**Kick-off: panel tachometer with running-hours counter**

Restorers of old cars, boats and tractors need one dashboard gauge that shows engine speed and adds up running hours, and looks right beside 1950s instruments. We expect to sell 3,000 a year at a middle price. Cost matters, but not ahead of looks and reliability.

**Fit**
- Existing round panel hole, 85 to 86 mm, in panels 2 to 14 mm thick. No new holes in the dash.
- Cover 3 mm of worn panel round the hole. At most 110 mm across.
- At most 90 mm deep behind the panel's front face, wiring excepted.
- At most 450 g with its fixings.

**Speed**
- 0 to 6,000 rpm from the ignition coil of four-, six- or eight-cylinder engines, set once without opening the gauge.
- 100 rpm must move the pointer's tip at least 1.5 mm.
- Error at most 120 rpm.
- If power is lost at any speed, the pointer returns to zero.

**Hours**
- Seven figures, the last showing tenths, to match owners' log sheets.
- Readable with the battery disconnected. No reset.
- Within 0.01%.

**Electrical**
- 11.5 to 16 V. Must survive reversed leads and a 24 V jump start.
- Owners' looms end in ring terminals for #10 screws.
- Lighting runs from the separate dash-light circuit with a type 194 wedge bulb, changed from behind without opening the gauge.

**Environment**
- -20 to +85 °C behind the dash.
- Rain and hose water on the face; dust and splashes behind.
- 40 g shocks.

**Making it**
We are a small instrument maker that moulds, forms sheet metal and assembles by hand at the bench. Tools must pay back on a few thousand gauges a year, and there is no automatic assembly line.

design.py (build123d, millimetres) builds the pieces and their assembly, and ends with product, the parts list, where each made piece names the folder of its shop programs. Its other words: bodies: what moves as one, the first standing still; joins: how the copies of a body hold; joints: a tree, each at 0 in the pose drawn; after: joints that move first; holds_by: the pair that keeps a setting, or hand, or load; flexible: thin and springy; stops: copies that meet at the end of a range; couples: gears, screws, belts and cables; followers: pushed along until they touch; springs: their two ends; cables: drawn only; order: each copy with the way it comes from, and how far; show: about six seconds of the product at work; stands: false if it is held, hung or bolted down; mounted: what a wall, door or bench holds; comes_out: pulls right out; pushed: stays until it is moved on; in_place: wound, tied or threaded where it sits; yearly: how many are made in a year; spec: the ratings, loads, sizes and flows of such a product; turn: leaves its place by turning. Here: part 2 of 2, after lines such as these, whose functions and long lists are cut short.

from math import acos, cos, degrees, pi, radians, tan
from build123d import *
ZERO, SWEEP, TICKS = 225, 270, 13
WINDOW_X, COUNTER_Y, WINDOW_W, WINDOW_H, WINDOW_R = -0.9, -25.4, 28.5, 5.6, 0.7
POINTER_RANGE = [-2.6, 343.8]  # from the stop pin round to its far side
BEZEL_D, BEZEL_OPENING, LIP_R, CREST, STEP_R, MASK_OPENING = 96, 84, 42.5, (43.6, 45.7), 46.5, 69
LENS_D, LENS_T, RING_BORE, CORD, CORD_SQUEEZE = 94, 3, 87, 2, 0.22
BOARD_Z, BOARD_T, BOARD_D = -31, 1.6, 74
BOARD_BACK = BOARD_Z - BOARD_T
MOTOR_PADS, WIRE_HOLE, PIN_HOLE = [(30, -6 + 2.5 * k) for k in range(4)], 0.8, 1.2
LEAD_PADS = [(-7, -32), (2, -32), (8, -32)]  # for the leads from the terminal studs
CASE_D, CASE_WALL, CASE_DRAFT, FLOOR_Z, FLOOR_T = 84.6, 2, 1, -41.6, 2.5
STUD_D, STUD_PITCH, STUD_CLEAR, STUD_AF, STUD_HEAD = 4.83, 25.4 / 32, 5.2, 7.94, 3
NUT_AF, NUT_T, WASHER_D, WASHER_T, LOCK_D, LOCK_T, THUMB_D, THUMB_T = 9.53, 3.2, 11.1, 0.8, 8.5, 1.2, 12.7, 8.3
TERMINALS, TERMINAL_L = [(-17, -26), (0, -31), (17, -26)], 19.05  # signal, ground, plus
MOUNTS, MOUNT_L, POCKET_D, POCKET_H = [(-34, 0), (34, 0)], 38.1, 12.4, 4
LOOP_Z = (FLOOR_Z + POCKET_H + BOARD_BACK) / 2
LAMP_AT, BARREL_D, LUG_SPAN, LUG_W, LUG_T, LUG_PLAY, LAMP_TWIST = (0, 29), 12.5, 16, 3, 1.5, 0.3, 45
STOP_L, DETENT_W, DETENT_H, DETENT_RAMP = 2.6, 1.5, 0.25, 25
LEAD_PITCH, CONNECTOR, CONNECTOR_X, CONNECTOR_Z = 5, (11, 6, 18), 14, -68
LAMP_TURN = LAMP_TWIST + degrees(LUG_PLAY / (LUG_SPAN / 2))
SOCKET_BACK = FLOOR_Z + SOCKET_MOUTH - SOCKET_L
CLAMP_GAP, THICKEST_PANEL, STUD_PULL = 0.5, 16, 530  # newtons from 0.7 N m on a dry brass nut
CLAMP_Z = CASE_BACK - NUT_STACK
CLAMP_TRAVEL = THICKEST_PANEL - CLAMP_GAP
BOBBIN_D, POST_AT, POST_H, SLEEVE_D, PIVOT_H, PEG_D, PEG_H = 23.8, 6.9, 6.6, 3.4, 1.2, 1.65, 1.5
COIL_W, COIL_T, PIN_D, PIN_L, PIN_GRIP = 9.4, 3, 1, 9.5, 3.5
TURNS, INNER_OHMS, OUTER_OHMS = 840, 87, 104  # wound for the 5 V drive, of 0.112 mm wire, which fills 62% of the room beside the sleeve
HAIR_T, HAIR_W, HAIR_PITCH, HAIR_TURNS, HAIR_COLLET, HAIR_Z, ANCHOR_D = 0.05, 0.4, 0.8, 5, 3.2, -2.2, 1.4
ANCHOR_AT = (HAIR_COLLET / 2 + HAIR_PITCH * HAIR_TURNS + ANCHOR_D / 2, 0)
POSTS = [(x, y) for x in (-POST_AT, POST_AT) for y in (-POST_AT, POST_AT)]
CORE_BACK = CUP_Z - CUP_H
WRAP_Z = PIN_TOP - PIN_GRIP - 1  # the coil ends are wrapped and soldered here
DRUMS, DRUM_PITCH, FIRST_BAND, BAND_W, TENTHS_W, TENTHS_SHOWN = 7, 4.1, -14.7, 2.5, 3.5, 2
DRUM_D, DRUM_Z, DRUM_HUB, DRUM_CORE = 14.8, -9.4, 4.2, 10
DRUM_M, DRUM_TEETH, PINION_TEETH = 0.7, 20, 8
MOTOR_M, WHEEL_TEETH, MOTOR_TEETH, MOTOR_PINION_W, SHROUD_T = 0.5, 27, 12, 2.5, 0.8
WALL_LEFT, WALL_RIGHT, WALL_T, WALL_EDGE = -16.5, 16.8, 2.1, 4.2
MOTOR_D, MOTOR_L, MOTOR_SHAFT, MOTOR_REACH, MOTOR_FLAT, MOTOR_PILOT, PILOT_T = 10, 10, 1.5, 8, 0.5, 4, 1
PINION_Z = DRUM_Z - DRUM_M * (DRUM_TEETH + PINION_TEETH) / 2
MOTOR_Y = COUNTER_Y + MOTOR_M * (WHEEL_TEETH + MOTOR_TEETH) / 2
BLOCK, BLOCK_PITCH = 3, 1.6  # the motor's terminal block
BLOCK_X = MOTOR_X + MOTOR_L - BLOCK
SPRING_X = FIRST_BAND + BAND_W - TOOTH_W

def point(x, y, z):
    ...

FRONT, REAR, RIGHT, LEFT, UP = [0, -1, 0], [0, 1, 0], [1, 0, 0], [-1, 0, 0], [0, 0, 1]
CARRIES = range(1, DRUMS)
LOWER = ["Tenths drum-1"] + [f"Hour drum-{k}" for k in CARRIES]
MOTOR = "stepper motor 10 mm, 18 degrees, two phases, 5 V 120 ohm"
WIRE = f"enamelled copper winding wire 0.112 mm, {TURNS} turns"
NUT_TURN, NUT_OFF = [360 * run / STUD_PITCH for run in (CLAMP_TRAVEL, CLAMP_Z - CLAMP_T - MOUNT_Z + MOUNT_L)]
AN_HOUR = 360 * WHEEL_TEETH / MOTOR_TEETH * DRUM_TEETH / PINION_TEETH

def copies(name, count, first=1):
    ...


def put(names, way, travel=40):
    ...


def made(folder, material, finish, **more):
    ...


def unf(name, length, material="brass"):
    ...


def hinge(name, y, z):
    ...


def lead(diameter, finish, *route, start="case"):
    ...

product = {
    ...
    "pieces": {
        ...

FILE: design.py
        "Motor pinion": made("motor_pinion", "acetal (POM)", "white plastic"),
        "Counter shaft": made("counter_shaft", "stainless steel 304", "stainless steel"),
        "Counter spring": made("counter_spring", "stainless steel 304", "stainless steel"),
        "Board": made("board", "FR4", "green"),
        "Clamp": made("clamp", "structural steel S355", "zinc steel"),
        "Lens": {"bought": "glass disc 94 x 3", "material": "glass", "finish": "clear"},
        "O-ring": {"bought": f"ORING {RING_BORE}x{CORD}", "material": "rubber EPDM"},
        "Rotor magnet": {"bought": "ferrite ring magnet 12 x 1.55 x 4, Y30, oriented and magnetised across", "finish": "dark grey", "grams": 2.2},

        "Damping fluid": {"bought": "silicone damping fluid 2,000 cSt, 0.07 ml", "material": "silicone", "finish": "clear", "grams": 0.07},
        "Hairspring": {"bought": f"hairspring {HAIR_T} x {HAIR_W}, {HAIR_TURNS} turns, on a split collet", "material": "phosphor bronze",
                       "finish": "brass", "flexible": True},
        "Inner coil": {"bought": f"{WIRE}, {INNER_OHMS} ohm", "material": "copper", "finish": "copper", "grams": 4.4},
        "Outer coil": {"bought": f"{WIRE}, {OUTER_OHMS} ohm", "material": "copper", "finish": "copper", "grams": 5.3},
        "Motor": {"bought": MOTOR, "finish": "zinc steel", "grams": 4},
        "Motor shaft": {"bought": MOTOR, "finish": "stainless steel"},
        "Thermistor": {"bought": "NTC thermistor 10 kohm 1%, 0805", "finish": "black plastic", "grams": 0.01},
        "Bulb": {"bought": "wedge bulb type 194, 12 V 3.8 W", "material": "glass", "finish": "clear", "grams": 1},
        "Lamp socket": {"bought": "twist-lock lamp holder for a 194 bulb, two 18 AWG leads", "finish": "black plastic", "grams": 3},
        "Lamp connector": {"bought": "insulated two-way plug, 18 AWG", "finish": "white plastic", "grams": 2},
        "Lamp washer": {"bought": "firm silicone foam washer 12 x 18 x 1.5", "material": "foam", "finish": "black rubber"},
        "Dial screw": {"bought": "TAPPING 2.2x6.5", "finish": "blackened steel"},
        "Movement screw": {"bought": "TAPPING 2.2x6.5", "finish": "stainless steel"},
        "Case screw": {"bought": "TAPPING 2.9x22"},
        "Motor screw": {"bought": "TAPPING 2.2x6.5"},
        "Terminal stud": unf("hex head screw #10-32 x 3/4 in", -TERMINAL_L),
        "Mounting stud": unf("hex head screw #10-32 x 1-1/2 in", -MOUNT_L),
        "Terminal nut": unf("hex nut #10-32", NUT_T),
        "Stud nut": unf("hex nut #10-32", NUT_T),
        "Thumb nut": unf("knurled thumb nut #10-32", THUMB_T),
        "Blanking plug": {"bought": "rubber blanking grommet for a 5/16 in hole", "material": "rubber EPDM", "finish": "black rubber"},
        "Washer": {"bought": "flat washer #10", "material": "brass", "finish": "brass"},
        "Lock washer": {"bought": "split lock washer #10", "material": "phosphor bronze", "finish": "brass"},
    },
    "bodies": {
        "case": ["Case-1"],
        "pointer": ["Pointer-1", "Pointer shaft-1", "Rotor magnet-1", "Hairspring-1"],
        "motor": ["Motor shaft-1", "Motor pinion-1"],
        "cluster": ["Cluster gear-1"],
        "tenths": ["Tenths drum-1"],
        **{f"pinion {k}": [f"Carry pinion-{k}"] for k in CARRIES},
        **{f"drum {k}": [f"Hour drum-{k}"] for k in CARRIES},
        "lamp": ["Lamp socket-1", "Lamp washer-1", "Bulb-1"],
        "clamp": ["Clamp-1", *copies("Lock washer", 2, 9)],
        **{f"nut {k}": [f"Thumb nut-{k}"] for k in (1, 2)},
    },
    "joins": [
        ["Bezel-1", "Case-1", "crimp"],
        ["Pointer-1", "Pointer shaft-1", "press"],
        ["Rotor magnet-1", "Pointer shaft-1", "glue"],
        ["Hairspring-1", "Pointer shaft-1", "press"],
        ["Bobbin lid-1", "Bobbin cup-1", "glue"],  # which also seals the damping fluid in
        *[[coil, half, "linked"] for coil in ("Inner coil-1", "Outer coil-1") for half in ("Bobbin cup-1", "Bobbin lid-1")],
        ["Bulb-1", "Lamp socket-1", "press"],  # spring contacts grip the wedge, and it pulls out by hand
        ["Stop pin-1", "Dial-1", "stake"],
        ["Shield-1", "Frame-1", "glue"],
        *[[name, "Frame-1", "press"] for name in copies("Counter shaft", 2)],
        *[[name, "Case-1", "snap"] for name in copies("Blanking plug", 2)],  # prised out to set switch and trimmer
        *[["Bobbin cup-1", name, "overmould"] for name in copies("Coil pin", 4)],
        *[[name, "Board-1", "solder"] for name in copies("Coil pin", 4)],
        ["Thermistor-1", "Board-1", "solder"],
    ],

    "joints": [
        {"name": "pointer", "type": "hinge", "on": "case", "moves": "pointer", "at": point(0, 0, 0), "axis": REAR,
         "range": POINTER_RANGE, "holds_by": "load"},  # the load is the field of the coils, against the hairspring
        hinge("motor", MOTOR_Y, PINION_Z),
        hinge("cluster", COUNTER_Y, PINION_Z),
        hinge("tenths", COUNTER_Y, DRUM_Z),
        *[hinge(f"pinion {k}", COUNTER_Y, PINION_Z) for k in CARRIES],
        *[hinge(f"drum {k}", COUNTER_Y, DRUM_Z) for k in CARRIES],
        {"name": "lamp", "type": "turn-slide", "on": "case", "moves": "lamp", "at": point(*LAMP_AT, FLOOR_Z), "axis": REAR,
         "range": {"slide": [-DETENT_H, 0], "turn": [0, LAMP_TURN]}, "after": {"lamp.slide": -DETENT_H},
         "holds_by": ["Lamp socket-1", "Case-1"]},  # at the end of its turn it pulls out
        *[{"name": f"nut {k}", "type": "screw", "on": "case", "moves": f"nut {k}", "at": point(*at, CLAMP_Z), "axis": REAR,
           "pitch": STUD_PITCH, "range": [0, NUT_OFF], "comes_out": True} for k, at in enumerate(MOUNTS, 1)],
        {"name": "clamp", "type": "slide", "on": "case", "moves": "clamp", "at": point(0, 0, CLAMP_Z), "axis": REAR, "range": [0, CLAMP_TRAVEL],
         "after": {"nut 1": NUT_TURN, "nut 2": NUT_TURN}, "holds_by": ["Thumb nut-1", "Lock washer-9"]},  # without nuts it comes off
    ],
    "stops": [
        *[{"joint": "pointer", "at": end, "between": ["Pointer-1", "Stop pin-1"]} for end in POINTER_RANGE],
        *[{"joint": "lamp.turn", "at": end, "between": ["Lamp socket-1", "Case-1"]} for end in (0, LAMP_TURN)],
    ],
    "springs": [{"copy": "Counter spring-1", "from": ["case", point(WALL_LEFT, COUNTER_Y, DRUM_Z)],
                 "to": [f"drum {DRUMS - 1}", point(SPRING_X, COUNTER_Y, DRUM_Z)]},
                {"copy": "Hairspring-1", "from": ["case", point(*ANCHOR_AT, HAIR_Z)], "to": ["pointer", point(HAIR_COLLET / 2, 0, HAIR_Z)]}],
    "couples": [
        {"follows": "cluster", "drive": "motor", "ratio": -MOTOR_TEETH / WHEEL_TEETH, "between": ["Cluster gear-1", "Motor pinion-1"]},
        {"follows": "tenths", "drive": "cluster", "ratio": -PINION_TEETH / DRUM_TEETH, "between": ["Tenths drum-1", "Cluster gear-1"]},
        *[{"follows": f"drum {k}", "drive": f"pinion {k}", "ratio": -PINION_TEETH / DRUM_TEETH,
           "between": [f"Hour drum-{k}", f"Carry pinion-{k}"]} for k in CARRIES],
    ],
    "followers": [{"joint": f"pinion {k}", "between": [f"Carry pinion-{k}", LOWER[k - 1]], "pushed": True} for k in CARRIES],
    "cables": [
        # hour motor to board
        *[lead(0.7, colour, ((BLOCK_X, MOTOR_Y + (MOTOR_D + BLOCK) / 2, PINION_Z + BLOCK_PITCH * (k - 1.5)), UP), ((*pad, BOARD_Z), REAR))
          for k, (pad, colour) in enumerate(zip(MOTOR_PADS, ("red plastic", "blue plastic", "yellow plastic", "black plastic")))],
        # the ends of the inner and the outer coil to their pins
        *[lead(0.1, "copper", ((0.9 * x, 0.55 * y, CORE_BACK - COIL_T), REAR), ((x, y, WRAP_Z), [0, 0, y / POST_AT])) for x, y in POSTS[::3]],
        *[lead(0.1, "copper", ((0.55 * x, 0.9 * y, CORE_BACK - 2 * COIL_T), REAR), ((x, y, WRAP_Z), [x / POST_AT, 0, 0])) for x, y in POSTS[1:3]],
        # signal, ground and plus, soldered to the studs' heads and to the board; a loop of slack lets the studs be fixed before the works go in
        *[lead(1.4, colour, ((x, y, FLOOR_Z + STUD_HEAD), FRONT),
               *[((x + u * POCKET_D / 2, y + v * POCKET_D / 2, LOOP_Z), [-v, 0, u]) for u, v in ((0, -1), (1, 0), (0, 1), (-1, 0))],
               ((*pad, BOARD_BACK), FRONT))
          for (x, y), pad, colour in zip(TERMINALS, LEAD_PADS, ("yellow plastic", "black plastic", "red plastic"))],
        # the lamp has its own feed and return, from the dash-light switch or dimmer, and its leads stay clear of the clamp
        *[lead(2, colour, ((LAMP_AT[0] + aside, LAMP_AT[1], SOCKET_BACK), REAR), ((CONNECTOR_X, LAMP_AT[1], CONNECTOR_Z + aside), RIGHT), start="lamp")
          for aside, colour in ((LEAD_PITCH / 2, "grey plastic"), (-LEAD_PITCH / 2, "black plastic"))],
    ],

    "order": [
        {"group": "rotor", "steps": [{"put": ["Pointer shaft-1"]}, put("Rotor magnet-1", REAR)]},
        {"group": "movement", "steps": [
            {"put": copies("Coil pin", 4)}, put("Bobbin cup-1", FRONT),  # the cup is moulded over the pins
            {"put": ["Damping fluid-1"], "in_place": "poured"}, put("@rotor", FRONT), put("Bobbin lid-1", FRONT),
            {"put": ["Inner coil-1"], "in_place": "wound"}, {"put": ["Outer coil-1"], "in_place": "wound"}]},
        {"group": "dial", "steps": [{"put": ["Dial-1"]}, put("Stop pin-1", FRONT)]},
        {"group": "motor", "steps": [{"put": ["Motor-1", "Motor shaft-1"]}, put("Motor pinion-1", LEFT)]},
        {"group": "last drum", "steps": [{"put": [LOWER[-1]]}, put("Counter spring-1", LEFT)]},
        {"group": "board", "steps": [{"put": ["Board-1"]}, put("Thermistor-1", FRONT)]},
        {"group": "works", "steps": [
            {"put": ["Frame-1"]}, *[put(name, REAR) for name in LOWER[:-1]], put("@last drum", REAR), put("Counter shaft-1", LEFT),
            put("Cluster gear-1", REAR), *[put(name, REAR) for name in copies("Carry pinion", DRUMS - 1)],
            put("Counter shaft-2", LEFT), put("@motor", RIGHT), put(copies("Motor screw", 2), RIGHT),
            put("@movement", REAR), put(copies("Movement screw", 2), FRONT), put("Shield-1", REAR), put("@board", REAR),
            put("Hairspring-1", FRONT), put("@dial", FRONT), put(copies("Dial screw", 2), FRONT), put("Pointer-1", FRONT)]},
        {"group": "lamp", "steps": [{"put": ["Lamp socket-1"]}, {"put": ["Lamp washer-1"], "in_place": "opened"},  # stretched over the lugs
                                    put("Bulb-1", FRONT)]},
        {"put": ["Case-1"]},
        put(copies("Terminal stud", 3) + copies("Mounting stud", 2), FRONT, 95), put(copies("Washer", 5), REAR), put(copies("Lock washer", 5), REAR),
        put(copies("Terminal nut", 3) + copies("Stud nut", 2), REAR),
        put("@works", FRONT, 70), put(copies("Case screw", 4), REAR),
        put(copies("Washer", 3, 6), REAR), put(copies("Lock washer", 3, 6), REAR), put(copies("Terminal nut", 3, 4), REAR),
        *[put(name, FRONT) for name in ("Mask ring-1", "Gasket-1", "Lens-1", "O-ring-1", "Bezel-1")],
        {**put("@lamp", REAR), "turn": {"at": point(*LAMP_AT, FLOOR_Z), "axis": REAR, "angle": LAMP_TWIST}},
        put("Lamp connector-1", REAR), put(copies("Blanking plug", 2), REAR),
        put("Clamp-1", REAR, 90), put(copies("Lock washer", 2, 9), REAR), put(copies("Thumb nut", 2), REAR),
    ],
    "show": [
        {"light": True, "seconds": 0.5},
        {"move": {"pointer": 40}, "seconds": 0.7},
        {"move": {"pointer": SWEEP, "motor": AN_HOUR / 2}, "seconds": 2},
        {"move": {"pointer": 110, "motor": AN_HOUR}, "seconds": 2},
        {"move": {"pointer": 0}, "seconds": 1},
    ],
    "stands": False,
    "mounted": ["Bezel-1"],  # the panel is gripped between the bezel and the clamp's legs
    "spec": {"size": [BEZEL_D, None, BEZEL_D], "volts": 12, "watts": 4.8,
             "loads": [{"on": name, "newtons": STUD_PULL, "way": REAR} for name in copies("Mounting stud", 2)]},
}
